**Kick-off memo: 3-tonne lever chain hoist**

Riggers and maintenance crews need a hand hoist that one person can carry, hang up and work in any direction to lift, pull or lash loads up to 3,000 kg. Ours will be a lever chain hoist with a hook at each end, in the middle price range. Plan for 6,000 a year.

**Use**
- The load must stay put whenever the hand lets go, and must be lowered under control.
- Without a load, the user must be able to free the chain and draw it to length by hand. A twist of 25 degrees at most should free it.
- Hand pull at rated load: 400 N at most.
- Lift for one full turn of the lever: 17 mm at least.
- Sites are dusty and sometimes damp. Crews grease the hoist once a year.

**Strength**
- Every hoist is tested at 4,500 kg, and nothing may yield.
- EN 13157 applies: the hoist must hold four times its rated load.

**Fits and limits**
- Chain: 10 x 28 mm to EN 818-7, which our dealers stock. It is cut to order; the shortest version lifts 0.7 m.
- The hooks must take a 35 mm bar past the open latch.
- In the pipe shafts where crews work, the wall is 380 mm from the lever's axis, and the lever must make full turns there.
- Depth along the lever's axis: 220 mm at most.
- Distance between the hook seats, fully drawn up: 450 mm at most.
- Mass of the shortest version: 19 kg at most.

**Making**
We are a lifting-gear maker with presses, welding, turning, milling, gear cutting, heat treatment, grinding, coating and a load test bench. Regular suppliers offer castings, forgings, extrusions, mouldings in plastic and rubber, powder-metal parts, springs, bearings and fasteners.

---

**Loads that follow from the brief**

Rated load is 29.4 kN, the test is 44.1 kN and the EN 13157 pull is 118 kN. The hand works about 330 mm from the axis, so 400 N gives 132 N·m.

**Design decisions**

1. **One fall of chain.** Each leg of a link carries 29,430 / (2 x 78.5) = 187 MPa. Two falls would halve that, but need a pulley in the bottom block and twice the chain, while closed length and mass are both limited.

2. **Four pockets in the sheave.** The pitch diameter is 74 mm and one turn takes in 8 x 28 = 224 mm. Five pockets give 91 mm, with a quarter more torque and a larger frame. Three give 57 mm, but the edge-on links would then reach to 10.6 mm from the axis, inside the 22 mm bore that I need for a shaft.

3. **11.5 : 1, in two stages, shared by two gear shafts.** Mean sheave torque is 29.43 kN x 224 / 2π = 1,049 N·m.
   - The 17 mm lift caps the ratio at 13.2. At 75% efficiency, the hand pull asks for at least 10.6. I take 28/8 x 23/7 = 11.5, which lifts 19.5 mm a turn.
   - One stage from an 8-tooth pinion would need 92 teeth, a 230 mm wheel at module 2.5.
   - With two gear shafts, each load-gear mesh carries 1,049 / 2 / 33.7 mm = 15.6 kN instead of 31 kN.
   - Each 28-tooth wheel sits on a 7-tooth spline, four teeth to one, so the two shafts need no timing.

4. **Gears behind, brake and lever in front.** The pinion shaft runs through the hollow sheave, so the chain hangs between the two mechanisms. The pinion shaft's weakest section in the path of the lifting torque is its 15.2 mm neck beside the pinion: 16 x 132,000 / (π x 15.2³) = 191 MPa in shear at 400 N, and 215 MPa at the 450 N that I now expect. The sheave's splined stem sees about 140 MPa, counting only the tube inside its flutes.

5. **Rollers under the sheave.** Plain bushes on the 40 mm journals would cost about 0.1 x 29.4 kN x 20 mm = 59 N·m, nearly 6% of the sheave torque. Each plate gets a hardened race and 34 rollers, 4 x 6 mm.

6. **A screw-and-disc brake that the load shuts.** A self-locking worm loses at least half the work. Without friction the hand pull is 29,430 x 19.5 / (2π x 330) = 277 N, so a worm would need over 550 N.
   - The load screws the change gear along a three-start thread of 12 mm lead and clamps two friction discs round a ratchet disc.
   - Per newton of clamp, a disc holds 0.35 x 26 mm = 9.1 N·mm, while the thread asks for about 3.0. That is three times in hand.
   - Two pawls catch 24 ratchet teeth. The load can sink only 19.5 / 24 = 0.8 mm before they hold.

7. **A limited opening for free chaining.** A handwheel unscrews the change gear until its lug meets a stop cam, 18 degrees on. The brake then has 12 x 18/360 = 0.6 mm of clearance, and a spring keeps it open. The cam's 29 serrations and the three thread starts let the fitter set the opening in steps of 4 degrees.

8. **A reversible lever.** A two-ended pawl tips into the change gear for up or down, and a sprung plunger holds it there or in neutral. The lever is a 2.5 mm pressed channel in S355, closed behind its head by a 4 mm plate. Its grip ends 374 mm from the axis.

9. **Frame.** Two 6 mm plates of tempered C45, 127 x 174 mm, stand 42 mm apart on four shouldered stay bolts. The 17.8 mm top pin, chamfered and just short of their outer faces, bears on them with 29,430 / (2 x 5.3 x 17.8) = 156 MPa. A riveted bearing plate in the gear cover carries the far ends of the shafts. One dowel in a round hole and one in a slot set that cover.

10. **Hooks and chain ends.** The hooks are forged 42CrMo4, 28 mm thick and about 37 mm deep at the seat. Their 22 mm shanks see 77 MPa and swivel between two housing halves. Each bow starts right under its housing: 6 mm more neck on each hook would put the seats about 460 mm apart, 10 over the limit. The 12 mm chain pin sees 29,430 / (2 x 113) = 130 MPa in double shear. The end stop is 52 mm wide, so it lands on both side plates.

**Making 6,000 a year**

- **Side plates, bearing plate, ratchet disc, brake pawls:** stamped, hardened or tempered, working seats or faces ground. They need round corners and grinding stock.
- **Covers and lever:** pressed. One sheet thickness each and generous radii; the covers' walls open toward the mouth.
- **Gears and pinion shaft:** 16MnCr5, turned, hobbed and case-hardened. The shaft's neck gives the hob room to run out.
- **Sheave and change gear:** forged, turned and milled. The sheave's pockets are indexed from its spline.
- **Hooks, yoke and block halves:** drop forged with 7 degrees of draft. One half serves both sides of each housing.
- **Handwheel, selector, lever pawl, end stop:** investment cast, holes drilled.
- **Stop cam and spring seat:** pressed from powder and sintered, with their outlines along the pressing.
- **Stay bolts, pawl posts, plunger, chain pins:** cold headed.
- **Races, gear bushes, brake hub, top pin, lever collar:** turned; races and bushes are also hardened and ground.
- **Guides, stripper, latches, inner plate, thrust washer, nameplate:** stamped; guides and latches are also bent.
- **Springs:** coiled from spring wire; those of the pawls and latches have legs.
- **Friction discs:** hot pressed from fibre and resin. **Grip:** moulded in rubber over a core that draws out.

**Bought:** chain, rollers, dowels, rivets, screws, lock nuts, washers, circlips, weld studs, standoff and spring pin.

**Order of assembly**

1. Press races, gear bushes and dowels into the plates; rivet in the pawl posts.
2. Stand stay bolts, guides, sheave and stripper in the brake plate; add the gear plate.
3. Close the yoke round the top hook and pin it between the plates.
4. Lay the gear side's rollers in grease. Fit load gear, thrust washer, pinion shaft, gear shafts and wheels, then the cover with its bearing plate.
5. Fill the brake plate's six tab holes, flush, with oil-resistant sealing compound. Lay the brake side's rollers in grease. Fit pawl springs and fill the two holes round their feet, flush, with the same compound. Fit hub, discs, ratchet disc, pawls and release spring.
6. Fit the brake cover, with the lever's inner plate already held by its collar. Screw on the change gear and set the stop cam.
7. Fit lever pawl, plunger, lever and selector, then handwheel, washer and shaft nut.
8. Wind in the chain, fit bottom block and end stop, and test under load.

**Check against the brief**

| Target | Verdict |
|---|---|
| No yield at 4,500 kg | **Missed in part.** I estimate 2,450 MPa on the flanks of the seven-tooth pinions already at rated load, against a limit near 2,400. The load gear and its two pinions need wider teeth, at least 34 x 1.5 x (2,450 / 2,400)² = 53 mm. The first stage, at about 2,350 MPa, needs at least 11.5 x 1.5 x (2,350 / 2,400)² = 17 mm. Together they take the depth to about 223 mm, so the handwheel side must be at least 4 mm shallower, and how evenly such long pinions carry must be worked out. The hooks' bows are not shown to pass either: beside the seat, the load acts about 50 mm off the middle of the section. That bending must be worked out at 4,500 kg and at four times the rated load. |
| Four times rated load | **Missed on paper.** The load gear's teeth may first crack at 3.0 to 3.8 times. Evenly loaded, the wider teeth give at least 3.0 x 53 / 34 = 4.7; a pull test must settle this before release. The model that follows does not have the wider teeth, the shallower handwheel side, the new ratio or the cranked lever yet, and all four must be in it before release. |
| Hand pull 400 N | **Missed at ordinary friction:** about 450 N. About 370 N when well greased. Both are estimates to be tested. The first stage must bring the ratio to between 11.5 x 450 / 400 = 12.9 and 13.2; its smaller pinion, its neck and the timing of the two gear shafts must be worked out anew. Even 13.2 leaves 450 x 11.5 / 13.2 = 392 N, so the new gearing's pull must be tested too. |
| Lift per turn 17 mm | Met: 19.5 mm now, and 17.4 to 17 mm at the ratios that the hand pull asks for |
| Lever within 380 mm, full turns | Met for reach: 375 mm over the grip's corners. Full turns are **missed** while a hook within the lever's reach has its back to the handwheel side: there it reaches 70 mm forward, and the back of the grip lies at 57 mm. Past its head, the lever must be cranked forward by more than 70 - 57 = 13 mm. Where the crank can start, with the spring seat and the nameplate in the way, must be worked out. |
| Depth 220 mm | Met only with the present narrow teeth: 199 mm over the gear cover's rivet heads, with the brake open |
| Hook seats 450 mm | Met: about 148 + 129 + 171 = 448 mm, for the top hook with its yoke, the frame and the bottom hook with its block. The latch's back corner passes 1.7 mm under the housing. |
| Mass 19 kg | Met with the present narrow teeth: 16.9 kg. The wider ones add about 0.4 kg at the load gear and sheave, 0.3 kg at the wheels, 0.2 kg at the shafts and 0.2 kg at the cover. That makes about 18 kg, to be checked by weighing. |
| Lift 0.7 m | Met: 41 links make 1,148 mm, and about 330 mm stays at the frame, leaving 0.8 m |
| 35 mm bar in the hooks | Met: 40 mm past the open latch |
| Freeing twist 25 degrees | Met as set: 18 degrees, within 2 either way. Each 0.1 mm of lining wear moves the stop 3 degrees further off, so the cam must be reset in service. |
| Load holds, lowers under control | Met on paper at rated load, three times in hand; to be tested. Springs press the brake pawls in, so this goes for any direction of pull. Not shown for light loads, as the release spring works against the clamp: its force, the least load that still shuts the brake, and what happens when a load comes on an open brake must be worked out before release. |
| 10 x 28 mm chain | Met |
| Dust and damp | To be tested. The covers shield but do not seal, and the brake must stay dry. A seal rubbing on the change gear could shut the brake while the chain is drawn by hand, so the test must show whether the brake holds with the dust, water and roller grease that can get in round the change gear, the stop cam, the hub and the top pin. Sealing compound, which is not in the model yet, fills the brake plate's holes for the tabs of guides and stripper and for the feet of the pawl springs, which would otherwise let the chain's dust and water straight into the brake. |
| Middle price | Not costed |

The trade-offs hang together. Larger gears would relieve the pinions, but the gear cover already takes 167 of the plate's 174 mm. A higher ratio would ease the hand pull, but at the same 44 mm centres it means smaller pinions. Of the 448 mm between the seats, hooks and housings take 319 mm. The gear shafts run hardened steel on hardened steel at up to about 95 MPa, so the yearly greasing is not optional. The model has no greasing hole, and the gear cover must come off its four nuts for it. Whether crews can do that on site, or the cover needs a hole with a plug, must be settled before release.

design.py (build123d, millimetres) builds the pieces and their assembly, and ends with product, the parts list, where each made piece names the folder of its shop programs. Its other words: bodies: what moves as one, the first standing still; joins: how the copies of a body hold; joints: a tree, each at 0 in the pose drawn; stops: copies that meet at the end of a range; couples: gears, screws, belts and cables; followers: pushed along until they touch; springs: their two ends; order: each copy with the way it comes from, and how far; show: about six seconds of the product at work; stands: false if it is held, hung or bolted down; mounted: what a wall, door or bench holds; pushed: stays until it is moved on; in_place: wound, tied or threaded where it sits; carries: the load of its use; yearly: how many are made in a year; spec: the ratings, loads, sizes and flows of such a product. Part 1 of 2:

FILE: design.py
"""Ratchet lever chain hoist, 3000 kg on one fall: 11.5 : 1 gearing, screw-and-disc load brake, reversible lever."""
import math
from functools import cache

from build123d import *

# Pieces on the main axis have z along it, from the plane of the chain toward the handwheel.

HEIGHT = 783  # main axis above the lower hook's crown
TILT, LEVER_ANGLE = 25.5, -46.5
FALL_X, DRAPE_Y = -50, -60
TWIST = 5

# Fits
RUN = 0.05  # running clearance, off the shaft's diameter
CLEAR = {3: 3.1, 4: 4.2, 5: 5.5, 6: 6.6, 12: 12.2}  # holes for rivets, screws and pins

# Chain, EN 818-7 10 x 28, and its sheave
WIRE, PITCH, LINK_W = 10, 28, 33
LOAD_LINKS, SLACK_LINKS = 23, 17  # either side of the link on top of the sheave
POCKETS = 4
PITCH_R = math.hypot(PITCH / math.sin(math.pi / 2 / POCKETS), WIRE / math.cos(math.pi / 2 / POCKETS)) / 2
FLAT_R = math.sqrt(PITCH_R**2 - ((PITCH + WIRE) / 2) ** 2)
# A pocket is a seat of the wire's radius with a leaning flank. Its ends are pointed arches, so that a link nests on them 11 to each side, below the
# teeth's edges. Higher teeth would foul the links as they run on and off
POCKET_R, POCKET_END, POCKET_CROSS, POCKET_FLOOR, FLANK = 13, 7.1, 1, FLAT_R - WIRE / 2 - 0.1, 20  # the arches, at the centre of the seat's radius
SHEAVE_R, GROOVE_R, GROOVE_W = 38, 18.8, 12
JOURNAL_D, ROLLER_D, ROLLERS = 40, 4, 34  # a full row of DIN 5402 rollers 4 x 6 in each plate

# Frame
GAP, PLATE_T, COVER_T = 42, 6, 2
INSIDE, OUTSIDE, SIDE_PLAY = GAP / 2, GAP / 2 + PLATE_T, 0.3
PLATE = [(63.5, -55, 8), (63.5, 55, 8), (31.5, 87, 8), (-31.5, 87, 8), (-63.5, 55, 8), (-63.5, -55, 8), (-31.5, -87, 8), (31.5, -87, 8)]
STAYS = [(53, 50), (-53, 50), (-53, -50), (53, -50)]
STAY_D, STAY_M, STAY_HOLE, STAY_END = 12, 8, 8.3, 39.5
TOP_PIN_AT, TOP_PIN_D = (24, 68.5), 18
TOP_PIN = (TOP_PIN_D / 2 - 0.1, OUTSIDE - 0.2)  # radius and half length
BUSH_SEAT, SMALL_BUSH_SEAT, BUSH_PRESS, SMALL_BUSH_PRESS, BUSH_HEAD = 53, 19, 0.06, 0.04, (22, 2)  # seats H7
DOWELS, DOWEL_D, DOWEL_L, DOWEL_SLIP = [(54, 22), (-54, -22)], 6, 10, 6.02  # they set the gear cover on its plate
DOWEL_SLOT = 7  # the cover takes one dowel in a reamed hole, the other in a slot of this length that points at the hole
GUIDE_R, GUIDE_T, GUIDE_BEND, GUIDE_LEAD, GUIDE_LIP, LIP_BEND = 56.5, 3, 25, 9.5, 18, 45
GUIDE_ANGLES, GUIDE_TAB, TAB_HOLE = (122, -6), 7.2, 8
STRIPPER_ANGLE, STRIPPER_T, STRIPPER_TABS, STRIPPER_TAB = -128, 4, (47, 62), 6.8
BRAKE_TOP, BRAKE_R, BRAKE_LOBES, BRAKE_TAPER = 58, 52, (70, 152, 17), 8
GEAR_TOP, GEAR_COVER_R, CROWN_R, FOOT_R = 83, 39.5, 8, 4

# Gears: module, teeth, shift, tip diameter; 28/8 x 23/7 = 11.5, so one turn of the lever lifts 19.5
# Each wheel has four teeth to one of its shaft, and 4 x 23 - 8 is even: however the two go in, they are in time and share the load.
PINION, WHEEL, SMALL_GEAR, LOAD_GEAR = (2.5, 8, 0.35, 26), (2.5, 28, -0.73, 71.2), (3, 7, 0.35, 28.2), (3, 23, -0.67, 70.4)
PRESSURE_ANGLE, BACKLASH, CENTRES, SEAT_D = 25, 0.15, 44, 22
RATIO = WHEEL[1] / PINION[1] * LOAD_GEAR[1] / SMALL_GEAR[1]
LOAD_GEAR_Z, WHEEL_Z, GEAR_HUB, THRUST_WASHER = (-63.5, -29.5), (-75.5, -64), (54, -27.8), (22.3, 44, 1.5)
STEM_D, FLUTES, FLUTE_D, FLUTE_AT, FLUTE_CORNER = 39.6, 12, 8, 21.8, 0.5  # the sheave's spline
BEARING_T, GEAR_JOURNAL, SHAFT_D, WHEEL_BORE = 5, 15, 22, 16.5
BEARING_FACE = COVER_T + BEARING_T - GEAR_TOP
BEARING_RIVETS, BEARING_RIVET_D, BEARING_RIVET_HOLE, RIVET_EDGE = [(14, 58), (-14, 58), (-14, -58), (14, -58)], 5, 5.2, 10
BEARING_SINK, RIVET_UNDER = 8, 0.2  # the rivets' tails are set in countersinks, under the face that the wheels run on
BEARING_PLATE = [(x + math.copysign(RIVET_EDGE, x), y + math.copysign(RIVET_EDGE, y), RIVET_EDGE) for x, y in BEARING_RIVETS]

# Brake: at a friction of 0.35 the discs hold three times the thread's torque
HUB_Z, HUB_FACE, HUB_FLOOR, HUB_R, BOSS_D, SPRING_ROOM, HUB_HEX = 27.6, 35, 38, 33, 38, 28, 19
DISC_D, DISC_T, DISC_BORE, RATCHET_T = 64, 3, 38.3, 5.8
RATCHET_Z = HUB_FACE + DISC_T
CLAMP_Z = RATCHET_Z + RATCHET_T + DISC_T
RATCHET_TEETH, RATCHET_TIP, RATCHET_ROOT, RATCHET_ANGLE = 24, 42, 35.5, 56
POST_R, POST_D, POST_COLLAR, POST_HEAD, POST_HEAD_H = 58, 12, 17, 15, 2
PAWL = [(19, -26.5, 1.2), (23.2, -18.5, 3), (13, 12, 12), (-12, 12, 11.9), (-12, -12, 11.9), (6, -12, 4), (13, -17.5, 4)]  # about its post
THREAD_D, THREAD_ROOT, THREAD_LEAD, THREAD_STARTS, THREAD_GROOVE = 18.5, 15.7, 12, 3, 2.15  # square thread
THREAD_Z, RELEASE, RELEASE_SPRING = (51, 73), 18, (22, 26)
CAM_T, CAM_HUB, CAM_TOP, SHAFT_M, SHAFT_END = 9, 22, 94, 10, 110
SERRATION, SERRATION_FORM, SERRATION_Z, SERRATION_NECK, CAM_BORE = (0.5, 29, 0, 15.5), (RUN, 20), (83, CAM_TOP - 1), 13.2, 13.7  # 29 teeth and 3 starts set the release in steps of 4 degrees

# Change gear; it has room to follow 1.5 of wear on the friction discs
CHANGE_R, CHANGE_TEETH, CHANGE_Z, SLOT_W, SLOT_FLOOR, SLOT_CORNER = 40, 18, (66.5, 77), 8, 33.5, 2.7
CHANGE_HUB, CHANGE_TOP, CHANGE_SEAT, RECESS_R, RECESS_FLOOR, LUG_W, LUG_R = 66, 84, 52, 23, 71, 10, 13.5

# Lever, with x along it
LEVER_T, LEVER_FACE, LEVER_BACK, TAIL_BACK, LEVER_EDGE = 2.5, 81, 58.5, 64, 7
LEVER_SIDE = [(-5, 57, 48), (36, 36, 60), (135, 36, 400), (222, 30, 200), (285, 19, 150), (364, 18, 9)]
LEVER_TIP, LEVER_TAPER, INNER_END, INNER_T = (-75, 0, 14), (130, 255), 130, 4
LEVER_ROOF, LEVER_FLOOR = LEVER_FACE - LEVER_T, LEVER_BACK + INNER_T
TIP_SCREW, STANDOFF_D = (-54, 0), 8.7  # the standoff is clinched in, with a flush head behind the inner plate
STUDS, STUD_L, STUD_FLANGE, STUD_HOLE, STUD_SINK = [(100, 17), (100, -17)], 30, (7.5, 1), 6.3, 10  # welded inside the lever
COLLAR_BORE, COLLAR_STEM, COLLAR_HOLE, COLLAR_D, COLLAR_FLANGE, COLLAR_FLARE = 65, 68, 68.3, 70, 76, 73
SELECTOR_X, SELECTOR_THROW, SELECTOR_D, SELECTOR_Z, SELECTOR_TOP, SELECTOR_TAIL = 57, 24, 19, 82, 97, 36
TRUNNION_D, TRUNNION_HOLE, TRUNNION_TOP, SELECTOR_BORE, CROSS_PIN_D, CROSS_PIN_Z = 10, 10.5, 92, 10.4, 3, 87.5
PAWL_FRONT = CHANGE_R - SELECTOR_X * math.cos(math.radians(SELECTOR_THROW))  # thrown, it lies on the teeth
HORN_REACH, HORN_BEVEL = 28.7, 2.5  # the bevel keeps the idle horn clear of the lever's inside corner
HORN = [(PAWL_FRONT, 24.2, 0.8), (-16.4, 25.6, 1), (-16.4, HORN_REACH, 1), (-7, HORN_REACH, 4), (6, 11.5, 8), (13, 10.5, 3), (20.2, 3.6, 1.2)]
NOTCH_X, NOSE_R, PLUNGER_D, PLUNGER_L, PLUNGER_Z = 18, 2.2, 10, 26, 70.5
NOSE_X = SELECTOR_X + NOTCH_X + NOSE_R * math.hypot(1, (HORN[-1][0] - NOTCH_X) / HORN[-1][1]) - NOSE_R
SEAT_X, SEAT_FLOOR, SEAT_BORE = (83, 129), 123, 10.2
PLUNGER_SPRING = (7, 9, round(SEAT_FLOOR - NOSE_X - PLUNGER_L, 2))
NAMEPLATE_X, NAMEPLATE_W, NAMEPLATE_T, NAMEPLATE_RIVET = (66.5, 159), 54, 0.5, 3
NAMEPLATE_RIVETS = [(x, y) for x in (71.2, 154.3) for y in (22.4, -22.4)]
GRIP_X, GRIP_H, GRIP_RIVET, GRIP_HOLE, GRIP_STRETCH, RIDGE_PITCH = (261, 374), 25, (304, 0), 4.1, 0.4, 17
GRIP_HALVES = (27, 24.5, 22.8, 22.2, 22, 22, 22)  # at the mouth, each ridge and the end
GRIP_Z, POP_GRIP = (LEVER_FACE + TAIL_BACK) / 2, 5.5  # the stack of rubber and sheet under its rivet
WHEEL_R, LOBE_R, LOBES, SCALLOP_R, SCALLOP_AT, WHEEL_TOP, WHEEL_FLOOR = 39.5, 37, 6, 19, 48.5, 112, 92
WHEEL_SCREW_R, WHEEL_SCREW_DEPTH, SCREW_SEAT = 28, 12, WHEEL_TOP - 5

# Hooks, with y along the shank from the face of the housing. Sections: inner edge, outer edge, thickness
HOOK = [((-11, 4), (11, 4), 22), ((-12, -8), (16, -3), 24), ((-5, -22), (26, -12), 25), ((9, -37), (41, -23), 26),
        ((22, -52), (58, -40), 27), ((30.5, -71), (69.5, -67), 28), ((28, -90), (65, -101), 28), ((17, -102), (42, -130), 28),
        ((0, -107), (2, -143.5), 28), ((-17, -104), (-35, -130), 27), ((-28, -93), (-52, -107), 24), ((-35, -79), (-56.5, -84), 20),
        ((-41, -65), (-56.5, -66), 16), ((-44, -55), (-56, -55), 13), ((-45.5, -50), (-54.5, -50), 10), ((-48.5, -47.5), (-51.5, -47.5), 3)]
NECK_R, DRAFT = 13.5, 7
SHANK_D, SHANK_FILLET, HEAD_D, HEAD_Y, HEAD_SEAT = 22, 2, 31, (11, 23), 20
LATCH_AT, LATCH_ANGLE, LATCH_OPEN, LATCH_HOLE = (-18, -10), -104, 62.8, CLEAR[4]
LATCH_T, LATCH_W, LATCH_WEB, LUG_T = 1.5, 18.2, 8.2, 14.6
LUG_SLOT, LUG_FLOOR, SLOT_ARC, SLOT_RUN = 11.2, -12, 20, 7  # for the spring
LATCH_CHEEK = [(-6.5, 6.5, 6.4), (4.5, 6.5, 6), (11, 1, 6), (30, 0.5, 4), (34, -2, 3), (60, -4.2, 0.8)]
YOKE_PIN, YOKE_BORE, YOKE_T, EAR_T, YOKE_SCREWS = 41, 18.5, 20, 11, [(28.5, 12), (-28.5, 12)]
BLOCK_PIN, BLOCK_T, BLOCK_H, FLANGE_T, PIN_SEAT = 46, 22, 64, 10, 15
CHAIN_PIN_D, CHAIN_PIN_HEAD, CHAIN_PIN_M, CHAIN_PIN_L = 12, (18, 7, 8), 10, (2 * PIN_SEAT - 3, 2 * PIN_SEAT + 13)
BLOCK_SCREWS, BLOCK_PIPS, PIP_R = [(x, y) for x in (29, -29) for y in (18, 47)], [(29, 32.5), (-29, 32.5)], 4
STOP_W, STOP_GAP, STOP_T, STOP_BORE = 52, 12, 29, 23  # its ears are thickened, to land on both side plates and hold the rated load
STOP_EARS, STOP_CROWN, STOP_FLOOR, STOP_BASE, STOP_LOOP = 12.5, 16.5, -17, -23, (56, 48, 7, 10.5, 8)

BOTTOM = (Align.CENTER, Align.CENTER, Align.MIN)
TOP = (Align.CENTER, Align.CENTER, Align.MAX)


def polar(r, angle):
    return r * math.cos(math.radians(angle)), r * math.sin(math.radians(angle))


def turned(point, angle):
    x, y, _ = Vector(*point[:2]).rotate(Axis.Z, angle)
    return x, y, *point[2:]


def both_sides(corners):
    """The corners, then their mirror image in the x axis."""
    return [*corners, *[(x, -y, r) for x, y, r in reversed(corners)]]


def outline(corners, z=0):
    """A face through corners (x, y, radius)."""
    with BuildLine() as line:
        FilletPolyline(*[(x, y) for x, y, _ in corners], radius=[r for *_, r in corners], close=True)
    face = Face(line.wire())
    return Pos(0, 0, z) * (face if face.normal_at().Z > 0 else -face)


def half_section(profile):
    """A face through corners (r, height), or (r, height, radius) where they are rounded."""
    return outline([(*corner, 0)[:3] for corner in profile]) if max(map(len, profile)) > 2 else Face(Wire.make_polygon(profile))


def spin(profile, mode=Mode.ADD):
    revolve(Plane.XZ * half_section(profile), Axis.Z, mode=mode)


def ring_groove(d, z0, z1):
    spin([(d / 2, z0), (d, z0), (d, z1), (d / 2, z1)], Mode.SUBTRACT)


def holes(places, d):
    with Locations(*places):
        Cylinder(d / 2, 400, mode=Mode.SUBTRACT)


def hexagon(flats, z0, z1, mode=Mode.ADD):
    with BuildSketch(Plane.XY.offset(z0)) as section:
        RegularPolygon(flats / 2, 6, major_radius=False)
    extrude(section.sketch, z1 - z0, mode=mode)


def teeth(module, count, shift, tip, backlash=BACKLASH, pressure=PRESSURE_ANGLE):
    """Involute teeth with rounded roots; the first lies on +x."""
    a, root, corner = math.radians(pressure), module * (count / 2 - 1.25 + shift), (0.6 if shift < 0 else 0.3) * module
    base = module * count / 2 * math.cos(a)

    def half(r):
        b = math.acos(min(1, base / r))
        return math.degrees((math.pi / 2 + 2 * shift * math.tan(a) - backlash / module) / count + math.tan(a) - a - math.tan(b) + b)

    radii = [root + corner + (tip / 2 - root - corner) * k / 4 for k in range(5)]
    flank = [(root + k * corner, half(root + corner) + math.degrees(out * corner / root)) for k, out in ((0, 1), (0.3, 0.35))] + [(r, half(r)) for r in radii]
    with BuildLine() as line:
        for at in (360 * k / count for k in range(count)):
            up = Spline(*[polar(r, at - h) for r, h in flank])
            down = Spline(*[polar(r, at + h) for r, h in reversed(flank)])
            RadiusArc(up @ 1, down @ 0, -tip / 2)
            RadiusArc(down @ 1, polar(root, at + 360 / count - flank[0][1]), -root)
    return Face(Wire(line.edges()))


def square_thread(root, crest, width, z0, z1, middle):
    """A right-hand thread with several starts; a ridge of that width has its middle on +x at z = middle."""
    half = 180 * width / THREAD_LEAD
    with BuildLine() as line:
        for at in (360 * (k / THREAD_STARTS + (z0 - middle) / THREAD_LEAD) for k in range(THREAD_STARTS)):
            Line(polar(root / 2, at - half), polar(crest / 2, at - half))
            CenterArc((0, 0), crest / 2, at - half, 2 * half)
            Line(polar(crest / 2, at + half), polar(root / 2, at + half))
            CenterArc((0, 0), root / 2, at + half, 360 / THREAD_STARTS - 2 * half)
    return Pos(0, 0, z0) * Solid.extrude_linear_with_rotation(Face(line.wire()), (0, 0, 0), (0, 0, z1 - z0), 360 * (z1 - z0) / THREAD_LEAD)


def bent_wire(d, start, heading, toward, moves):
    """A move is a feed, a turn about the wire, then a bend with its radius and pitch."""
    at, heading, toward, legs, coils = Vector(start), Vector(heading), Vector(toward), [[]], []
    for feed, turn, bend, radius, pitch in moves:
        legs[-1].append(Edge.make_line(at, at := at + heading * feed))
        toward = toward.rotate(Axis((0, 0, 0), heading), turn)
        axis, centre = Axis((0, 0, 0), heading.cross(toward)), at + toward * radius
        rise = axis.direction * pitch * bend / 360
        end = centre - toward.rotate(axis, bend) * radius + rise
        if pitch:
            coils.append((Plane(centre + rise / 2, z_dir=rise), radius, rise.length))
            legs.append([])
        elif bend:
            legs[-1].append(Edge.make_tangent_arc(at, heading, end))
        at, heading, toward = end, heading.rotate(axis, bend), toward.rotate(axis, bend)
    with BuildPart() as wire:
        for plane, radius, length in coils:
            with BuildSketch(plane):
                Circle(radius + 0.55 * d)
                Circle(radius - 0.55 * d, mode=Mode.SUBTRACT)
            extrude(amount=length / 2 + 0.55 * d, both=True)
        for leg in legs:
            sweep(Face(Wire.make_circle(d / 2, Plane(leg[0] @ 0, z_dir=leg[0] % 0))), Wire(leg))
    return wire.part


def make_tube(bore, d, length):
    """Discs, washers, and coil springs at their fitted length."""
    with BuildPart() as tube:
        Cylinder(d / 2, length, align=BOTTOM)
        holes([(0, 0)], bore)
    return tube.part


# ---------------------------------------------------------------- frame

TAB_HOLES = [polar(GUIDE_R, a + s * GUIDE_BEND / 2) for a in GUIDE_ANGLES for s in (1, -1)] + [polar(r, STRIPPER_ANGLE) for r in STRIPPER_TABS]
PLATE_HOLES = [(STAYS, STAY_HOLE), ([TOP_PIN_AT], TOP_PIN_D)]
GEAR_AXES, POSTS = [(0, CENTRES), (0, -CENTRES)], [(0, POST_R), (0, -POST_R)]
COVER_DOWELS = [(x, -y) for x, y in DOWELS]


def side_plate():
    with BuildPart() as plate:
        extrude(outline(PLATE), PLATE_T)
        holes([(0, 0)], BUSH_SEAT)
        for places, d in PLATE_HOLES:
            holes(places, d)
        holes(TAB_HOLES, TAB_HOLE)
    return plate.part


def make_brake_plate():
    with BuildPart() as plate:
        add(side_plate())
        holes(POSTS, CLEAR[POST_D])
        holes(SPRING_HOLES, SPRING_HOLE)
    return plate.part


def make_gear_plate():
    with BuildPart() as plate:
        add(side_plate())
        holes(GEAR_AXES, SMALL_BUSH_SEAT)
        holes(DOWELS, DOWEL_D)
    return plate.part


def make_stay_bolt():
    side = [(STAY_D / 2, INSIDE), (STAY_M / 2, INSIDE), (STAY_M / 2, STAY_END - 0.8), (STAY_M / 2 - 0.8, STAY_END), (0, STAY_END)]
    with BuildPart() as stay:
        spin([(r, -z) for r, z in reversed(side)] + side)
    return stay.part


def cover_form(plan, depth, taper, inner):
    """The outer or inner surface of a drawn cover, as a solid on a slab."""
    less = COVER_T * inner
    if inner:
        plan = offset(plan, -COVER_T * math.tan(math.radians(45 - taper / 2)))
    with BuildPart() as form:
        Box(300, 300, 20, align=TOP)
        extrude(plan, depth - COVER_T, taper=taper)
        fillet(form.edges().group_by(Axis.Z)[-1], CROWN_R - less)
        fillet(form.faces().filter_by(Plane.XY).sort_by(Axis.Z)[1].inner_wires()[0].edges(), FOOT_R + less)
    return Pos(0, 0, COVER_T - less) * form.part


def brake_cover_form(inner):
    with BuildSketch() as plan:
        Circle(BRAKE_R)
        RectangleRounded(*BRAKE_LOBES)
        fillet(plan.vertices().filter_by(lambda v: abs(v.Y) < BRAKE_R), 20)
    return cover_form(plan.sketch, BRAKE_TOP - OUTSIDE, BRAKE_TAPER, inner)


def gear_cover_form(inner):
    with BuildSketch() as plan:
        SlotCenterToCenter(2 * CENTRES, 2 * GEAR_COVER_R, rotation=90)
    return cover_form(plan.sketch, GEAR_TOP - OUTSIDE, 1, inner)


def cover(form):
    outer, inner = form(False), form(True)
    with BuildPart() as shell:
        add(outer)
        add(inner, mode=Mode.SUBTRACT)
        extrude(outline(PLATE, -1), 100, mode=Mode.INTERSECT)
        holes(STAYS, STAY_HOLE)
    return shell.part


def make_brake_cover():
    shell = cover(brake_cover_form)
    with BuildPart() as part:
        add(shell)
        holes([(0, 0)], COLLAR_HOLE)
    return part.part

def dowel_slot():
    x, y = COVER_DOWELS[1]
    with BuildSketch() as slot:
        with Locations((x, y)):
            SlotOverall(DOWEL_SLOT, DOWEL_SLIP, rotation=math.degrees(math.atan2(y, x)))
    return slot.sketch


def make_gear_cover():
    shell = cover(gear_cover_form)
    with BuildPart() as part:
        add(shell)
        holes(BEARING_RIVETS, BEARING_RIVET_HOLE)
        holes(COVER_DOWELS[:1], DOWEL_SLIP)
        extrude(dowel_slot(), COVER_T, mode=Mode.SUBTRACT)
    return part.part


def make_bearing_plate():  # riveted into the cover on a fixture that takes its bores and the cover's dowel hole and slot
    with BuildPart() as plate:
        extrude(outline(BEARING_PLATE), BEARING_T)
        holes([(0, 0), *GEAR_AXES], GEAR_JOURNAL)
        with Locations(*[(x, y, BEARING_T) for x, y in BEARING_RIVETS]):
            CounterSinkHole(BEARING_RIVET_HOLE / 2, BEARING_SINK / 2, counter_sink_angle=90)
    return plate.part


# Bore and outside of the hardened bushes: pressing in closes the bore to its nominal size
SHEAVE_BUSH, GEAR_BUSH = (JOURNAL_D + 2 * ROLLER_D + BUSH_PRESS, BUSH_SEAT + BUSH_PRESS), (GEAR_JOURNAL + SMALL_BUSH_PRESS, SMALL_BUSH_SEAT + SMALL_BUSH_PRESS)

def bush_outside(d, head_d=0, head_t=0):
    """From the chamfered end that enters the plate, back to the head if there is one."""
    return [(d / 2 - 0.4, PLATE_T), (d / 2, PLATE_T - 0.8), (d / 2, 0)] + [(head_d / 2, 0), (head_d / 2, -head_t)] * bool(head_t)


def make_bush(bore, d, *head):
    outside = bush_outside(d, *head)
    with BuildPart() as bush:
        spin([(bore / 2, PLATE_T), *outside, (bore / 2, outside[-1][1])])
    return bush.part


def make_sheave_bush():  # the rollers' outer race
    return make_bush(*SHEAVE_BUSH)


def make_gear_bush():
    return make_bush(*GEAR_BUSH, *BUSH_HEAD)


GUIDE_LEG = GUIDE_R * math.tan(math.radians(GUIDE_BEND / 2)) + GUIDE_LEAD


def make_chain_guide():
    knee = Vector(GUIDE_R / math.cos(math.radians(GUIDE_BEND / 2)), 0)
    start, lip = knee + polar(GUIDE_LEG, -90 - GUIDE_BEND / 2), knee + polar(GUIDE_LEG, 90 + GUIDE_BEND / 2)
    with BuildPart() as guide:
        with BuildLine():
            middle = FilletPolyline(start, knee, lip, lip + polar(GUIDE_LIP, 90 + GUIDE_BEND / 2 - LIP_BEND), radius=1.5 * GUIDE_T)
        with BuildSketch(Plane(start, x_dir=(0, 0, 1), z_dir=middle % 0)):
            Rectangle(GAP - SIDE_PLAY, GUIDE_T)
        sweep()
        with PolarLocations(GUIDE_R, 2, -GUIDE_BEND / 2, GUIDE_BEND, endpoint=True):
            Box(GUIDE_T, GUIDE_TAB, 2 * OUTSIDE - 1)
    return guide.part


def stripper_corners():
    (a, b), half, side, end = STRIPPER_TABS, STRIPPER_TAB / 2, INSIDE - SIDE_PLAY / 2, OUTSIDE - 0.5
    tongue = GROOVE_W / 2 - 0.7
    return both_sides([(GROOVE_R + 1, tongue, 2), (a - half, tongue, 0.8), (a - half, end, 0.8), (a + half, end, 0.8), (a + half, side, 0.8),
                       (b - half, side, 0.8), (b - half, end, 0.8), (b + half, end, 0.8)])


def make_stripper():
    with BuildPart() as stripper:
        extrude(outline(stripper_corners(), -STRIPPER_T / 2), STRIPPER_T)
    return stripper.part


def make_top_pin():  # the two covers keep it in the plates
    with BuildPart() as pin:
        Cylinder(TOP_PIN[0], 2 * TOP_PIN[1])
        chamfer(pin.edges().filter_by(GeomType.CIRCLE), 0.5)
    return pin.part


# ---------------------------------------------------------------- sheave and gears

SHEAVE_SIDE, SHEAVE_NOSE = INSIDE - SIDE_PLAY, OUTSIDE + SIDE_PLAY
SHEAVE_END = LOAD_GEAR_Z[0] + THRUST_WASHER[2] + 0.1
WASHER_SEAT = (THRUST_WASHER[1] + 0.3, SHEAVE_END + 0.1)  # the recess in the load gear: diameter and floor
RIM = [(SHEAVE_R - 0.4, SHEAVE_SIDE), (SHEAVE_R, SHEAVE_SIDE - 0.4)]


def pocket_half():
    """One side of the room for a flat link, with z outward from the axis."""
    with BuildPart() as room:
        with BuildSketch(Plane((0, -POCKET_CROSS, POCKET_FLOOR))):
            SlotCenterToCenter(2 * POCKET_END, 2 * POCKET_R + WIRE * math.tan(math.radians(45 - FLANK / 2)))
        extrude(amount=SHEAVE_R - POCKET_FLOOR + 1, taper=-FLANK)
        fillet(room.edges().group_by(Axis.Z)[0], WIRE / 2)
        split(bisect_by=Plane.XZ.offset(-1), keep=Keep.BOTTOM)
    return room.part


def make_load_sheave():
    journal, stem, half = (JOURNAL_D - RUN) / 2, STEM_D / 2, pocket_half()
    flute = half_section([(0, SHEAVE_END), (FLUTE_D / 2, SHEAVE_END), (FLUTE_D / 2, -SHEAVE_NOSE, FLUTE_CORNER), (0, -SHEAVE_NOSE)])
    with BuildPart() as sheave:
        spin([(0, SHEAVE_NOSE), (journal - 0.5, SHEAVE_NOSE), (journal, SHEAVE_NOSE - 0.5), (journal, SHEAVE_SIDE), *RIM, *[(r, -z) for r, z in reversed(RIM)],
              (journal, -SHEAVE_SIDE), (journal, -SHEAVE_NOSE), (stem, -SHEAVE_NOSE - 0.5), (stem, SHEAVE_END + 0.5), (stem - 0.5, SHEAVE_END), (0, SHEAVE_END)])
        spin([(GROOVE_R, -GROOVE_W / 2), (SHEAVE_R + 1, -GROOVE_W / 2), (SHEAVE_R + 1, GROOVE_W / 2), (GROOVE_R, GROOVE_W / 2)], Mode.SUBTRACT)
        with PolarLocations(0, POCKETS):
            add([Rot(0, 90, 0) * Rot(0, 0, a) * half for a in (90, -90)], mode=Mode.SUBTRACT)
        with PolarLocations(FLUTE_AT, FLUTES):
            add(Solid.revolve(Plane.XZ * flute, 360, Axis.Z), mode=Mode.SUBTRACT)
        holes([(0, 0)], SHAFT_D)
    return sheave.part


def spline_hole():
    with BuildSketch() as hole:
        Circle(STEM_D / 2 + RUN)
        with PolarLocations(FLUTE_AT, FLUTES):
            Circle(FLUTE_D / 2 - RUN, mode=Mode.SUBTRACT)
    return hole.face()


def wheel_hole():
    return teeth(*SMALL_GEAR[:3], SEAT_D + 0.1, BACKLASH - 0.2)


def make_load_gear():
    (back, front), (hub, nose) = LOAD_GEAR_Z, GEAR_HUB
    with BuildPart() as gear:
        extrude(Pos(0, 0, back) * teeth(*LOAD_GEAR), front - back, dir=(0, 0, 1))
        with Locations((0, 0, nose)):
            Cylinder(hub / 2, nose - front, align=TOP)  # keeps the rollers in
        with Locations((0, 0, WASHER_SEAT[1])):
            Cylinder(WASHER_SEAT[0] / 2, 5, align=TOP, mode=Mode.SUBTRACT)
        extrude(spline_hole(), 100, both=True, mode=Mode.SUBTRACT)
    return gear.part


def make_thrust_washer():
    return make_tube(*THRUST_WASHER)


def make_gear_wheel():
    with BuildPart() as wheel:
        extrude(Pos(0, 0, WHEEL_Z[0]) * teeth(*WHEEL), WHEEL_Z[1] - WHEEL_Z[0], dir=(0, 0, 1))
        extrude(wheel_hole(), 100, both=True, mode=Mode.SUBTRACT)
        holes([(0, 0)], WHEEL_BORE)
    return wheel.part


def journal_end(d, z, way):
    """The chamfered end of a journal of that nominal size."""
    return [(0, z), ((d - RUN) / 2 - 0.5, z), ((d - RUN) / 2, z - 0.5 * way)][::-way]


GEAR_BACK, GEAR_FRONT, SHAFT_BACK = WHEEL_Z[0], -SHEAVE_NOSE - BUSH_HEAD[1], BEARING_FACE - BEARING_T + 0.6
GEAR_SHAFT = [*journal_end(GEAR_JOURNAL, SHAFT_BACK, -1), ((GEAR_JOURNAL - RUN) / 2, GEAR_BACK), (SEAT_D / 2, GEAR_BACK), (SEAT_D / 2, WHEEL_Z[1]),
              (SMALL_GEAR[3] / 2, WHEEL_Z[1]), (SMALL_GEAR[3] / 2, GEAR_FRONT), ((GEAR_JOURNAL - RUN) / 2, GEAR_FRONT),
              *journal_end(GEAR_JOURNAL, -INSIDE - 0.1, 1)]


def cut_teeth(sizes, z0, z1, *form):
    with BuildSketch(Plane.XY.offset(z0)) as gaps:
        Circle(sizes[3])
        add(teeth(*sizes[:3], sizes[3] + 0.2, *form), mode=Mode.SUBTRACT)
    extrude(gaps.sketch, z1 - z0, dir=(0, 0, 1), mode=Mode.SUBTRACT)


def make_gear_shaft():
    """Its teeth run on, turned down, as the spline that drives it from the wheel."""
    with BuildPart() as shaft:
        spin(GEAR_SHAFT)
        cut_teeth(SMALL_GEAR, GEAR_BACK, GEAR_FRONT)
    return shaft.part


# The shaft runs in the sheave, and its tail in the bearing plate. The thrust washer under the pinion and the hub locate it on the sheave's ends.
PINION_FRONT, PINION_NECK, NECK_FILLET, PINION_TAIL, NUT_RELIEF = LOAD_GEAR_Z[0] - 0.2, (15.2, -44), 2, GEAR_JOURNAL - 0.15, (8, 96.5)
HEX_FLATS, HEX_END = HUB_HEX - 0.15, HUB_FLOOR - 0.5
PINION_SHAFT = [(0, SHAFT_BACK), (PINION_TAIL / 2 - 0.5, SHAFT_BACK), (PINION_TAIL / 2, SHAFT_BACK + 0.5), (PINION_TAIL / 2, GEAR_BACK), (PINION[3] / 2, GEAR_BACK),
                (PINION[3] / 2, PINION_FRONT), (PINION_NECK[0] / 2, PINION_FRONT, NECK_FILLET), (PINION_NECK[0] / 2, PINION_NECK[1], NECK_FILLET),
                ((SHAFT_D - RUN) / 2, PINION_NECK[1]), ((SHAFT_D - RUN) / 2, HEX_END), (SERRATION[3] / 2, HEX_END), (SERRATION[3] / 2, THREAD_Z[1]),
                (SERRATION_NECK / 2, THREAD_Z[1]), (SERRATION_NECK / 2, SERRATION_Z[0]), (SERRATION[3] / 2, SERRATION_Z[0]), (SERRATION[3] / 2, SERRATION_Z[1]),
                (NUT_RELIEF[0] / 2, SERRATION_Z[1]), (NUT_RELIEF[0] / 2, NUT_RELIEF[1]), (SHAFT_M / 2, NUT_RELIEF[1]), (SHAFT_M / 2, SHAFT_END - 1),
                (SHAFT_M / 2 - 1, SHAFT_END), (0, SHAFT_END)]
RIDGE = THREAD_LEAD / THREAD_STARTS - THREAD_GROOVE


def make_pinion_shaft():
    with BuildPart() as shaft:
        spin(PINION_SHAFT)
        cut_teeth(PINION, GEAR_BACK, PINION_FRONT + NECK_FILLET)
        cut_teeth(SERRATION, *SERRATION_Z, *SERRATION_FORM)
        with BuildSketch(Plane.XY.offset(HUB_Z)):
            Circle(SHAFT_D)
            RegularPolygon(HEX_FLATS / 2, 6, major_radius=False, mode=Mode.SUBTRACT)
        extrude(amount=HEX_END - HUB_Z, mode=Mode.SUBTRACT)
        add(square_thread(THREAD_ROOT, THREAD_D, RIDGE, *THREAD_Z, THREAD_Z[1]))
    return shaft.part


# ---------------------------------------------------------------- brake

HUB = [(0, HUB_Z), (HUB_R - 1, HUB_Z), (HUB_R, HUB_Z + 1), (HUB_R, HUB_FACE), (BOSS_D / 2, HUB_FACE), (BOSS_D / 2, CLAMP_Z + 0.5),
       (BOSS_D / 2 - 0.5, CLAMP_Z + 1), (SPRING_ROOM / 2, CLAMP_Z + 1), (SPRING_ROOM / 2, HUB_FLOOR), (0, HUB_FLOOR)]


def make_brake_hub():
    with BuildPart() as hub:
        spin(HUB)
        hexagon(HUB_HEX, HUB_Z, HUB_FLOOR, Mode.SUBTRACT)
    return hub.part


def make_friction_disc():
    return make_tube(DISC_BORE, DISC_D, DISC_T)


RATCHET = [(*polar(r, 360 * k / RATCHET_TEETH), 1.2) for k in range(RATCHET_TEETH) for r in (RATCHET_TIP, RATCHET_ROOT)]


def make_ratchet_disc():
    with BuildPart() as disc:
        extrude(outline(RATCHET), RATCHET_T)
        holes([(0, 0)], DISC_BORE)
    return disc.part


def make_brake_pawl():
    with BuildPart() as pawl:
        extrude(outline(PAWL), RATCHET_T)
        holes([(0, 0)], CLEAR[POST_D])
    return pawl.part


POST_CLIP, POST_GROOVE = RATCHET_Z + RATCHET_T + 0.2, (11.5, 1.1)  # DIN 471 12 x 1
POST_TOP = POST_CLIP + 3


def post_profile(tail):
    """tail: how far the stem stands out of the plate before it is riveted over."""
    r = POST_D / 2
    end = [(0, INSIDE - tail), (r, INSIDE - tail)] if tail else [(0, INSIDE - POST_HEAD_H), (POST_HEAD / 2, INSIDE - POST_HEAD_H), (POST_HEAD / 2, INSIDE), (r, INSIDE)]
    return [*end, (r, OUTSIDE), (POST_COLLAR / 2, OUTSIDE), (POST_COLLAR / 2, RATCHET_Z - 0.1), (r, RATCHET_Z - 0.1), (r, POST_TOP - 0.5), (r - 0.5, POST_TOP), (0, POST_TOP)]


def make_pawl_post(tail=None):
    with BuildPart() as post:
        spin(post_profile(tail))
        ring_groove(POST_GROOVE[0], POST_CLIP, POST_CLIP + POST_GROOVE[1])
    return post.part


# One leg stands in a hole of the plate; the other rises behind the pawl's back.
PAWL_WIRE, PAWL_COIL, SPRING_HOLE, SPRING_ENTRY = 1.2, 9.6, 2, 220
SPRING_FOOT, SPRING_TOE = Vector(*turned((PAWL_COIL, -16), SPRING_ENTRY), OUTSIDE - 4), (21.4, -11.5, 43)
PAWL_SPRING = (SPRING_FOOT, (0, 0, 1), polar(1, SPRING_ENTRY + 90), [(3, 0, 90, 2, 0), (14, 90, 1485, PAWL_COIL, 1.6), (20.3, 90, 90, 2, 0), (6.5, 0, 0, 0, 0)])
SPRING_HOLES = [turned((SPRING_FOOT.X, SPRING_FOOT.Y + POST_R), a) for a in (0, 180)]


def make_pawl_spring():
    return bent_wire(PAWL_WIRE, *PAWL_SPRING)


BOSS_ROOM = BOSS_D + 1
CHANGE_GEAR = [(BOSS_ROOM / 2, CLAMP_Z), (DISC_D / 2, CLAMP_Z), (DISC_D / 2, CHANGE_Z[0]), (CHANGE_R, CHANGE_Z[0]), (CHANGE_R, CHANGE_Z[1]),
               (CHANGE_HUB / 2, CHANGE_Z[1]), (CHANGE_HUB / 2, CHANGE_TOP), (LUG_R, CHANGE_TOP), (LUG_R, RECESS_FLOOR), (0, RECESS_FLOOR),
               (0, CHANGE_SEAT), (BOSS_ROOM / 2, CHANGE_SEAT)]
WHEEL_SCREWS = [polar(WHEEL_SCREW_R, 60 - LEVER_ANGLE), polar(WHEEL_SCREW_R, 240 - LEVER_ANGLE)]
NUT_MIDDLE = THREAD_Z[1] + (THREAD_GROOVE - RIDGE) / 2 - 0.03  # the clamped brake takes up the thread's play


def recess_plan():
    with BuildSketch() as plan:
        Circle(RECESS_R)
        with Locations((RECESS_R, 0)):
            Rectangle(2 * RECESS_R, LUG_W, mode=Mode.SUBTRACT)
        fillet(plan.vertices().group_by(Axis.X)[-1], 3.2)
    return plan.face()


def make_change_gear():
    with BuildPart() as part:
        spin(CHANGE_GEAR)
        with BuildSketch(Plane.XY.offset(CHANGE_Z[0])):
            with PolarLocations(SLOT_FLOOR + 10, CHANGE_TEETH, 180 / CHANGE_TEETH):
                RectangleRounded(20, SLOT_W, SLOT_CORNER)
        extrude(amount=CHANGE_Z[1] - CHANGE_Z[0], mode=Mode.SUBTRACT)
        extrude(Pos(0, 0, RECESS_FLOOR) * recess_plan(), CHANGE_TOP - RECESS_FLOOR, mode=Mode.SUBTRACT)
        with Locations(*[(x, y, CHANGE_TOP) for x, y in WHEEL_SCREWS]):
            Cylinder(2.5, WHEEL_SCREW_DEPTH, align=TOP, mode=Mode.SUBTRACT)  # M5
        add(square_thread(THREAD_ROOT + 0.2, THREAD_D + 0.3, THREAD_GROOVE, CHANGE_SEAT - 1, RECESS_FLOOR + 1, NUT_MIDDLE), mode=Mode.SUBTRACT)
    return part.part


def cam_plan():
    with BuildSketch(Plane.XY.rotated((0, 0, RELEASE))) as plan:
        Circle(CAM_HUB / 2 + 2)
        add(outline([(0, LUG_W / 2 + 0.02, 1), (19, LUG_W / 2 + 0.02, 1), (19, 11, 3), (12, 17, 3), (0, 13, 1)]))
    return plan.sketch


def cam_hole():
    """Straight-sided grooves round the shaft's serration."""
    groove = [(CAM_BORE / 2, -0.56), (SERRATION[3] / 2 + 0.15, -0.23), (SERRATION[3] / 2 + 0.15, 0.23), (CAM_BORE / 2, 0.56)]
    return Face(Wire.make_polygon([turned(corner, 360 * k / SERRATION[1]) for k in range(SERRATION[1]) for corner in groove]))


def make_stop_cam():
    with BuildPart() as cam:
        extrude(Pos(0, 0, THREAD_Z[1]) * cam_plan(), CAM_T)
        with Locations((0, 0, CAM_TOP)):
            Cylinder(CAM_HUB / 2, CAM_TOP - THREAD_Z[1], align=TOP)
        extrude(cam_hole(), CAM_TOP, mode=Mode.SUBTRACT)
    return cam.part


# ---------------------------------------------------------------- lever

# The lever bears on the change gear's hub in front, and with its inner plate on the collar behind.
LEVER = [LEVER_TIP, *both_sides(LEVER_SIDE)]
LEVER_HOLES = [([(0, 0)], CHANGE_HUB + 0.6), ([TIP_SCREW], CLEAR[6]), ([(SELECTOR_X, 0)], TRUNNION_HOLE), (NAMEPLATE_RIVETS, CLEAR[NAMEPLATE_RIVET]),
               ([GRIP_RIVET], GRIP_HOLE)]


def lever_form(less, depth=30):
    """The pressing as a solid, so much inside its outer surface."""
    plan = offset(outline(LEVER), -less) if less else outline(LEVER)
    with BuildPart() as form:
        extrude(Pos(0, 0, LEVER_FACE - depth) * plan, depth - less, dir=(0, 0, 1))
        fillet(form.edges().group_by(Axis.Z)[-1], LEVER_EDGE - less)
    return form.part


def make_lever():
    outer, inner = lever_form(0), lever_form(LEVER_T)
    with BuildPart() as lever:
        add(outer)
        add(inner, mode=Mode.SUBTRACT)
        with BuildSketch(Plane.XZ):
            Polygon((-100, 0), (400, 0), (400, TAIL_BACK), (LEVER_TAPER[1], TAIL_BACK), (LEVER_TAPER[0], LEVER_BACK), (-100, LEVER_BACK), align=None)
        extrude(amount=60, both=True, mode=Mode.SUBTRACT)
        for places, d in LEVER_HOLES:
            holes(places, d)
    return lever.part


INNER = [(-70, 0, 11), *both_sides([(-4.8, 53.2, 45), (35.2, 32.9, 63), (INNER_END, 32.9, 12)])]
INNER_HOLES = [([(0, 0)], COLLAR_D + 0.4), ([TIP_SCREW], STANDOFF_D), ([(SELECTOR_X, 0)], TRUNNION_HOLE), (STUDS, CLEAR[6])]


def make_inner_plate():
    with BuildPart() as plate:
        extrude(outline(INNER, LEVER_BACK), INNER_T)
        for places, d in INNER_HOLES:
            holes(places, d)
    return plate.part


COLLAR_UNDER, COLLAR_FLARE_H = BRAKE_TOP - COVER_T, 1.5

COLLAR = [(COLLAR_STEM / 2, BRAKE_TOP), (COLLAR_D / 2, BRAKE_TOP), (COLLAR_D / 2, LEVER_FLOOR + 0.3), (COLLAR_FLANGE / 2, LEVER_FLOOR + 0.3),
          (COLLAR_FLANGE / 2, LEVER_FLOOR + 2.5), (COLLAR_BORE / 2, LEVER_FLOOR + 2.5)]


def make_lever_collar(tail=None):
    """tail: how far the stem stands out of the cover before it is flared."""
    z, stem = COLLAR_UNDER - (tail or COLLAR_FLARE_H), COLLAR_STEM / 2
    end = [(stem, z)] if tail else [(COLLAR_FLARE / 2, z), (COLLAR_FLARE / 2, COLLAR_UNDER), (stem, COLLAR_UNDER)]
    with BuildPart() as collar:
        spin([(COLLAR_BORE / 2, z), *end, *COLLAR])
    return collar.part


def cross_hole():
    with Locations((0, 0, CROSS_PIN_Z)):
        Cylinder(CROSS_PIN_D / 2, 30, rotation=(90, 0, 0), mode=Mode.SUBTRACT)

def make_lever_pawl(drilled=True):
    with BuildPart() as pawl:
        extrude(outline([(NOTCH_X, 0, 1.5), *both_sides(HORN[::-1])], CHANGE_Z[0]), CHANGE_Z[1] - CHANGE_Z[0])
        with BuildSketch(Plane.YZ):
            with Locations((HORN_REACH, CHANGE_Z[1]), (-HORN_REACH, CHANGE_Z[1])):
                RegularPolygon(HORN_BEVEL, 4)
        extrude(amount=HORN_REACH, both=True, mode=Mode.SUBTRACT)
        r, boss = TRUNNION_D / 2, TRUNNION_D / 2 + 4
        spin([(0, LEVER_BACK), (r, LEVER_BACK), (r, LEVER_FLOOR + 0.3), (boss, LEVER_FLOOR + 0.3), (boss, LEVER_ROOF - 0.3), (r, LEVER_ROOF - 0.3),
              (r, TRUNNION_TOP), (0, TRUNNION_TOP)])
        if drilled:
            cross_hole()
    return pawl.part


def make_selector(drilled=True):
    low, saddle, high = SELECTOR_Z + 1, SELECTOR_TOP - 5, SELECTOR_TOP + 2
    with BuildPart() as selector:
        with Locations((0, 0, SELECTOR_Z)):
            Cylinder(SELECTOR_D / 2, SELECTOR_TOP - SELECTOR_Z, align=BOTTOM)
        fillet(selector.edges().sort_by(Axis.Z)[-1], 1)
        side = outline([(0, low, 1), (SELECTOR_TAIL, low, 2), (SELECTOR_TAIL, high, 4), (20, high, 5), (12, saddle, 3), (0, saddle, 1)])
        tail = extrude(Plane.XZ * side, 3.5, both=True, mode=Mode.PRIVATE).solid()
        add(tail.fillet(0.9, tail.faces().filter_by(Plane.XZ).edges()))
        if drilled:
            with Locations((0, 0, TRUNNION_TOP + 0.5)):
                Cylinder(SELECTOR_BORE / 2, 20, align=TOP, mode=Mode.SUBTRACT)
            cross_hole()
    return selector.part


PLUNGER = [(0, 0), *[(NOSE_R * math.sin(math.radians(a)), NOSE_R * (1 - math.cos(math.radians(a)))) for a in range(10, 61, 10)],
           (PLUNGER_D / 2, 6.5), (PLUNGER_D / 2, PLUNGER_L), (3, PLUNGER_L), (3, PLUNGER_L + 8), (0, PLUNGER_L + 8)]


def make_plunger():
    with BuildPart() as plunger:
        with BuildSketch(Plane.XZ):
            with BuildLine():
                ThreePointArc(*PLUNGER[:7:3])
                Polyline(*PLUNGER[6:], PLUNGER[0])
            make_face()
        revolve(axis=Axis.Z)
    return plunger.part


def seat_plan():
    (x, y), (x0, x1) = STUDS[0], SEAT_X
    with BuildSketch() as plan:
        add(outline(both_sides([(x0, 9, 2), (x - 7, 9, 3), (x - 7, y + 7, 6.9), (x + 7, y + 7, 6.9), (x + 7, 9, 3), (x1, 9, 4)])))
        with Locations(*STUDS):
            Circle(STUD_HOLE / 2, mode=Mode.SUBTRACT)
    return plan.face()


def make_spring_seat():
    with BuildPart() as seat:
        extrude(Pos(0, 0, LEVER_FLOOR) * seat_plan(), LEVER_ROOF - LEVER_FLOOR, dir=(0, 0, 1))
        with BuildSketch(Plane.YZ.offset(SEAT_FLOOR)):
            with Locations((0, PLUNGER_Z)):
                Circle(SEAT_BORE / 2)
        extrude(amount=SEAT_X[0] - SEAT_FLOOR, mode=Mode.SUBTRACT)
        with Locations(*[(x, y, LEVER_ROOF) for x, y in STUDS]):
            Cone(0, STUD_SINK / 2, STUD_SINK / 2, align=TOP, mode=Mode.SUBTRACT)
    return seat.part


NAMEPLATE = both_sides([(NAMEPLATE_X[0] + 4, 8, 3), (NAMEPLATE_X[0], 13, 2), (NAMEPLATE_X[0], NAMEPLATE_W / 2, 2.5), (NAMEPLATE_X[1], NAMEPLATE_W / 2, 2.5)])


def make_nameplate():
    with BuildPart() as plate:
        extrude(outline(NAMEPLATE, LEVER_FACE), NAMEPLATE_T)
        holes(NAMEPLATE_RIVETS, CLEAR[NAMEPLATE_RIVET])
    return plate.part


def grip_core():
    """The room for the lever's tail, which stretches it."""
    return Pos(0, 0, -GRIP_Z) * split(lever_form(GRIP_STRETCH, LEVER_FACE - TAIL_BACK), Plane.YZ.offset(GRIP_X[0] - 20))


def grip_form():
    x0, x1 = GRIP_X
    stations = [(x0 + 1 + k * RIDGE_PITCH, half) for k, half in enumerate(GRIP_HALVES)]
    with BuildPart() as grip:
        for x, half in stations:
            with BuildSketch(Plane.YZ.offset(x)):
                RectangleRounded(2 * half, GRIP_H, 8)
        loft(ruled=True)
        bands = [(x - 1, 2, half + 1, 1, 0.5) for x, half in stations[1:-1]] + [(x0, 6, GRIP_HALVES[0] + 2.5, 3, 2.5), (x1 - 13, 13, GRIP_HALVES[-1] + 2.5, 3, 4)]
        for x, length, half, proud, edge in bands:  # the ridges and the two collars
            with BuildSketch(Plane.YZ.offset(x)):
                RectangleRounded(2 * half, GRIP_H + 2 * proud, 8 + proud)
            band = extrude(amount=length, mode=Mode.PRIVATE).solid()
            add(band.fillet(edge, band.faces().filter_by(Plane.YZ).edges()))
        for side in (1, -1):
            with BuildSketch(Plane.XY.offset(side * GRIP_H / 2)):
                with Locations(((x0 + x1 - 7) / 2, 0)):
                    with GridLocations(0, 3.3, 1, 9):
                        Rectangle(x1 - x0 - 13, 1.6)
                if side > 0:
                    with Locations(GRIP_RIVET):
                        Circle(5, mode=Mode.SUBTRACT)
            extrude(amount=0.4 * side)  # the ribs
        with Locations(GRIP_RIVET):
            Cylinder(GRIP_HOLE / 2, GRIP_H, align=BOTTOM, mode=Mode.SUBTRACT)
        with Locations((*GRIP_RIVET, LEVER_ROOF + POP_GRIP - GRIP_Z)):
            Cylinder(4.5, GRIP_H, align=BOTTOM, mode=Mode.SUBTRACT)
    return grip.part


def make_grip():
    form, core = grip_form(), grip_core()
    with BuildPart() as grip:
        add(form)
        add(core, mode=Mode.SUBTRACT)
    return grip.part


def make_handwheel(drilled=True):
    rim = CHANGE_TOP + 5
    with BuildPart() as wheel:
        for z, more in ((rim, 1), (WHEEL_TOP, 0)):
            with BuildSketch(Plane.XY.offset(z)) as plan:
                Circle(LOBE_R + more)
                with PolarLocations(SCALLOP_AT + 2 * more, LOBES, 30 - LEVER_ANGLE):
                    Circle(SCALLOP_R, mode=Mode.SUBTRACT)
                fillet(plan.vertices(), 5)
        loft()
        fillet(wheel.edges().group_by(Axis.Z)[-1], 2)
        spin([(0, CHANGE_TOP), (WHEEL_R, CHANGE_TOP), (WHEEL_R, rim - 1), (WHEEL_R - 1, rim), (0, rim)])
        spin([(0, WHEEL_FLOOR), (17.5, WHEEL_FLOOR), (19, WHEEL_FLOOR + 1.5), (21, WHEEL_TOP - 1), (22, WHEEL_TOP), (0, WHEEL_TOP)], Mode.SUBTRACT)
        spin([(0, CHANGE_TOP), (20, CHANGE_TOP), (18, CHANGE_TOP + 3), (0, CHANGE_TOP + 3)], Mode.SUBTRACT)
        holes([(0, 0)], CAM_HUB + 2)
        with Locations(*[(x, y, SCREW_SEAT) for x, y in WHEEL_SCREWS]):
            Cylinder(4.75, 10, align=BOTTOM, mode=Mode.SUBTRACT)
        if drilled:
            holes(WHEEL_SCREWS, CLEAR[5])
    return wheel.part


# ---------------------------------------------------------------- hooks and chain

SLOPE = math.tan(math.radians(DRAFT))
SEAT_SLOPE = math.tan(math.radians(HEAD_SEAT))
HEAD_RISE = (HEAD_D - SHANK_D) / 2 * SEAT_SLOPE


def along_y(profile, mode=Mode.ADD):
    revolve(half_section(profile), Axis.Y, mode=mode)


@cache
def hook_bow():
    """The forged bow: egg-shaped sections, fullest on the inside, that lean in from the parting."""
    sections = []
    for inner, outer, thick in HOOK:
        inner, across = Vector(inner), Vector(outer) - Vector(inner)
        wedge = min(0.3, max(0, across.length / thick - 1))
        halves = []
        for side in (1, -1):
            shape = [(0, 0), (0.07, 0.55), (0.22, 0.9 + wedge / 4), (0.5, 1 - wedge / 5), (0.78, 0.9 - 0.6 * wedge), (0.93, 0.55 - wedge / 3), (1, 0)]
            ways = [across.normalized() * SLOPE + Vector(0, 0, s * side) for s in (1, -1)]
            halves.append(Edge.make_spline([inner + across * a + Vector(0, 0, side * h * thick / 2) for a, h in shape], ways, parameters=[k / 6 for k in range(7)]))
        sections.append(Wire(halves))
    return Solid.make_loft(sections)


def hook_forging(shank):
    with BuildPart() as hook:
        add(hook_bow())
        split(bisect_by=Plane.XZ.offset(1.2))  # the bow ends just under the housing
        along_y([(0, -6), (SHANK_D / 2 - 1, -6), (NECK_R, -1.5), *shank])
        with BuildSketch():
            with Locations((LATCH_AT[0] + 6, LATCH_AT[1])):
                SlotCenterToCenter(12, 12.4)
        extrude(amount=LUG_T / 2, both=True, taper=DRAFT)
    return hook.part


SHANK = [(NECK_R, -1), (SHANK_D / 2, -1, SHANK_FILLET), (SHANK_D / 2, HEAD_Y[0], SHANK_FILLET), (HEAD_D / 2, HEAD_Y[0] + HEAD_RISE), (HEAD_D / 2, HEAD_Y[1] - 1),
         (HEAD_D / 2 - 1, HEAD_Y[1]), (0, HEAD_Y[1])]


def make_hook():
    forging = hook_forging(SHANK)
    with BuildPart() as hook:
        add(forging)
        holes([LATCH_AT], LATCH_HOLE)
        with BuildSketch():
            with Locations((LUG_FLOOR - SLOT_ARC, LATCH_AT[1] - SLOT_RUN / 2)):
                SlotCenterToCenter(SLOT_RUN, 2 * SLOT_ARC, rotation=90)
        extrude(amount=LUG_SLOT / 2, both=True, mode=Mode.SUBTRACT)
    return hook.part
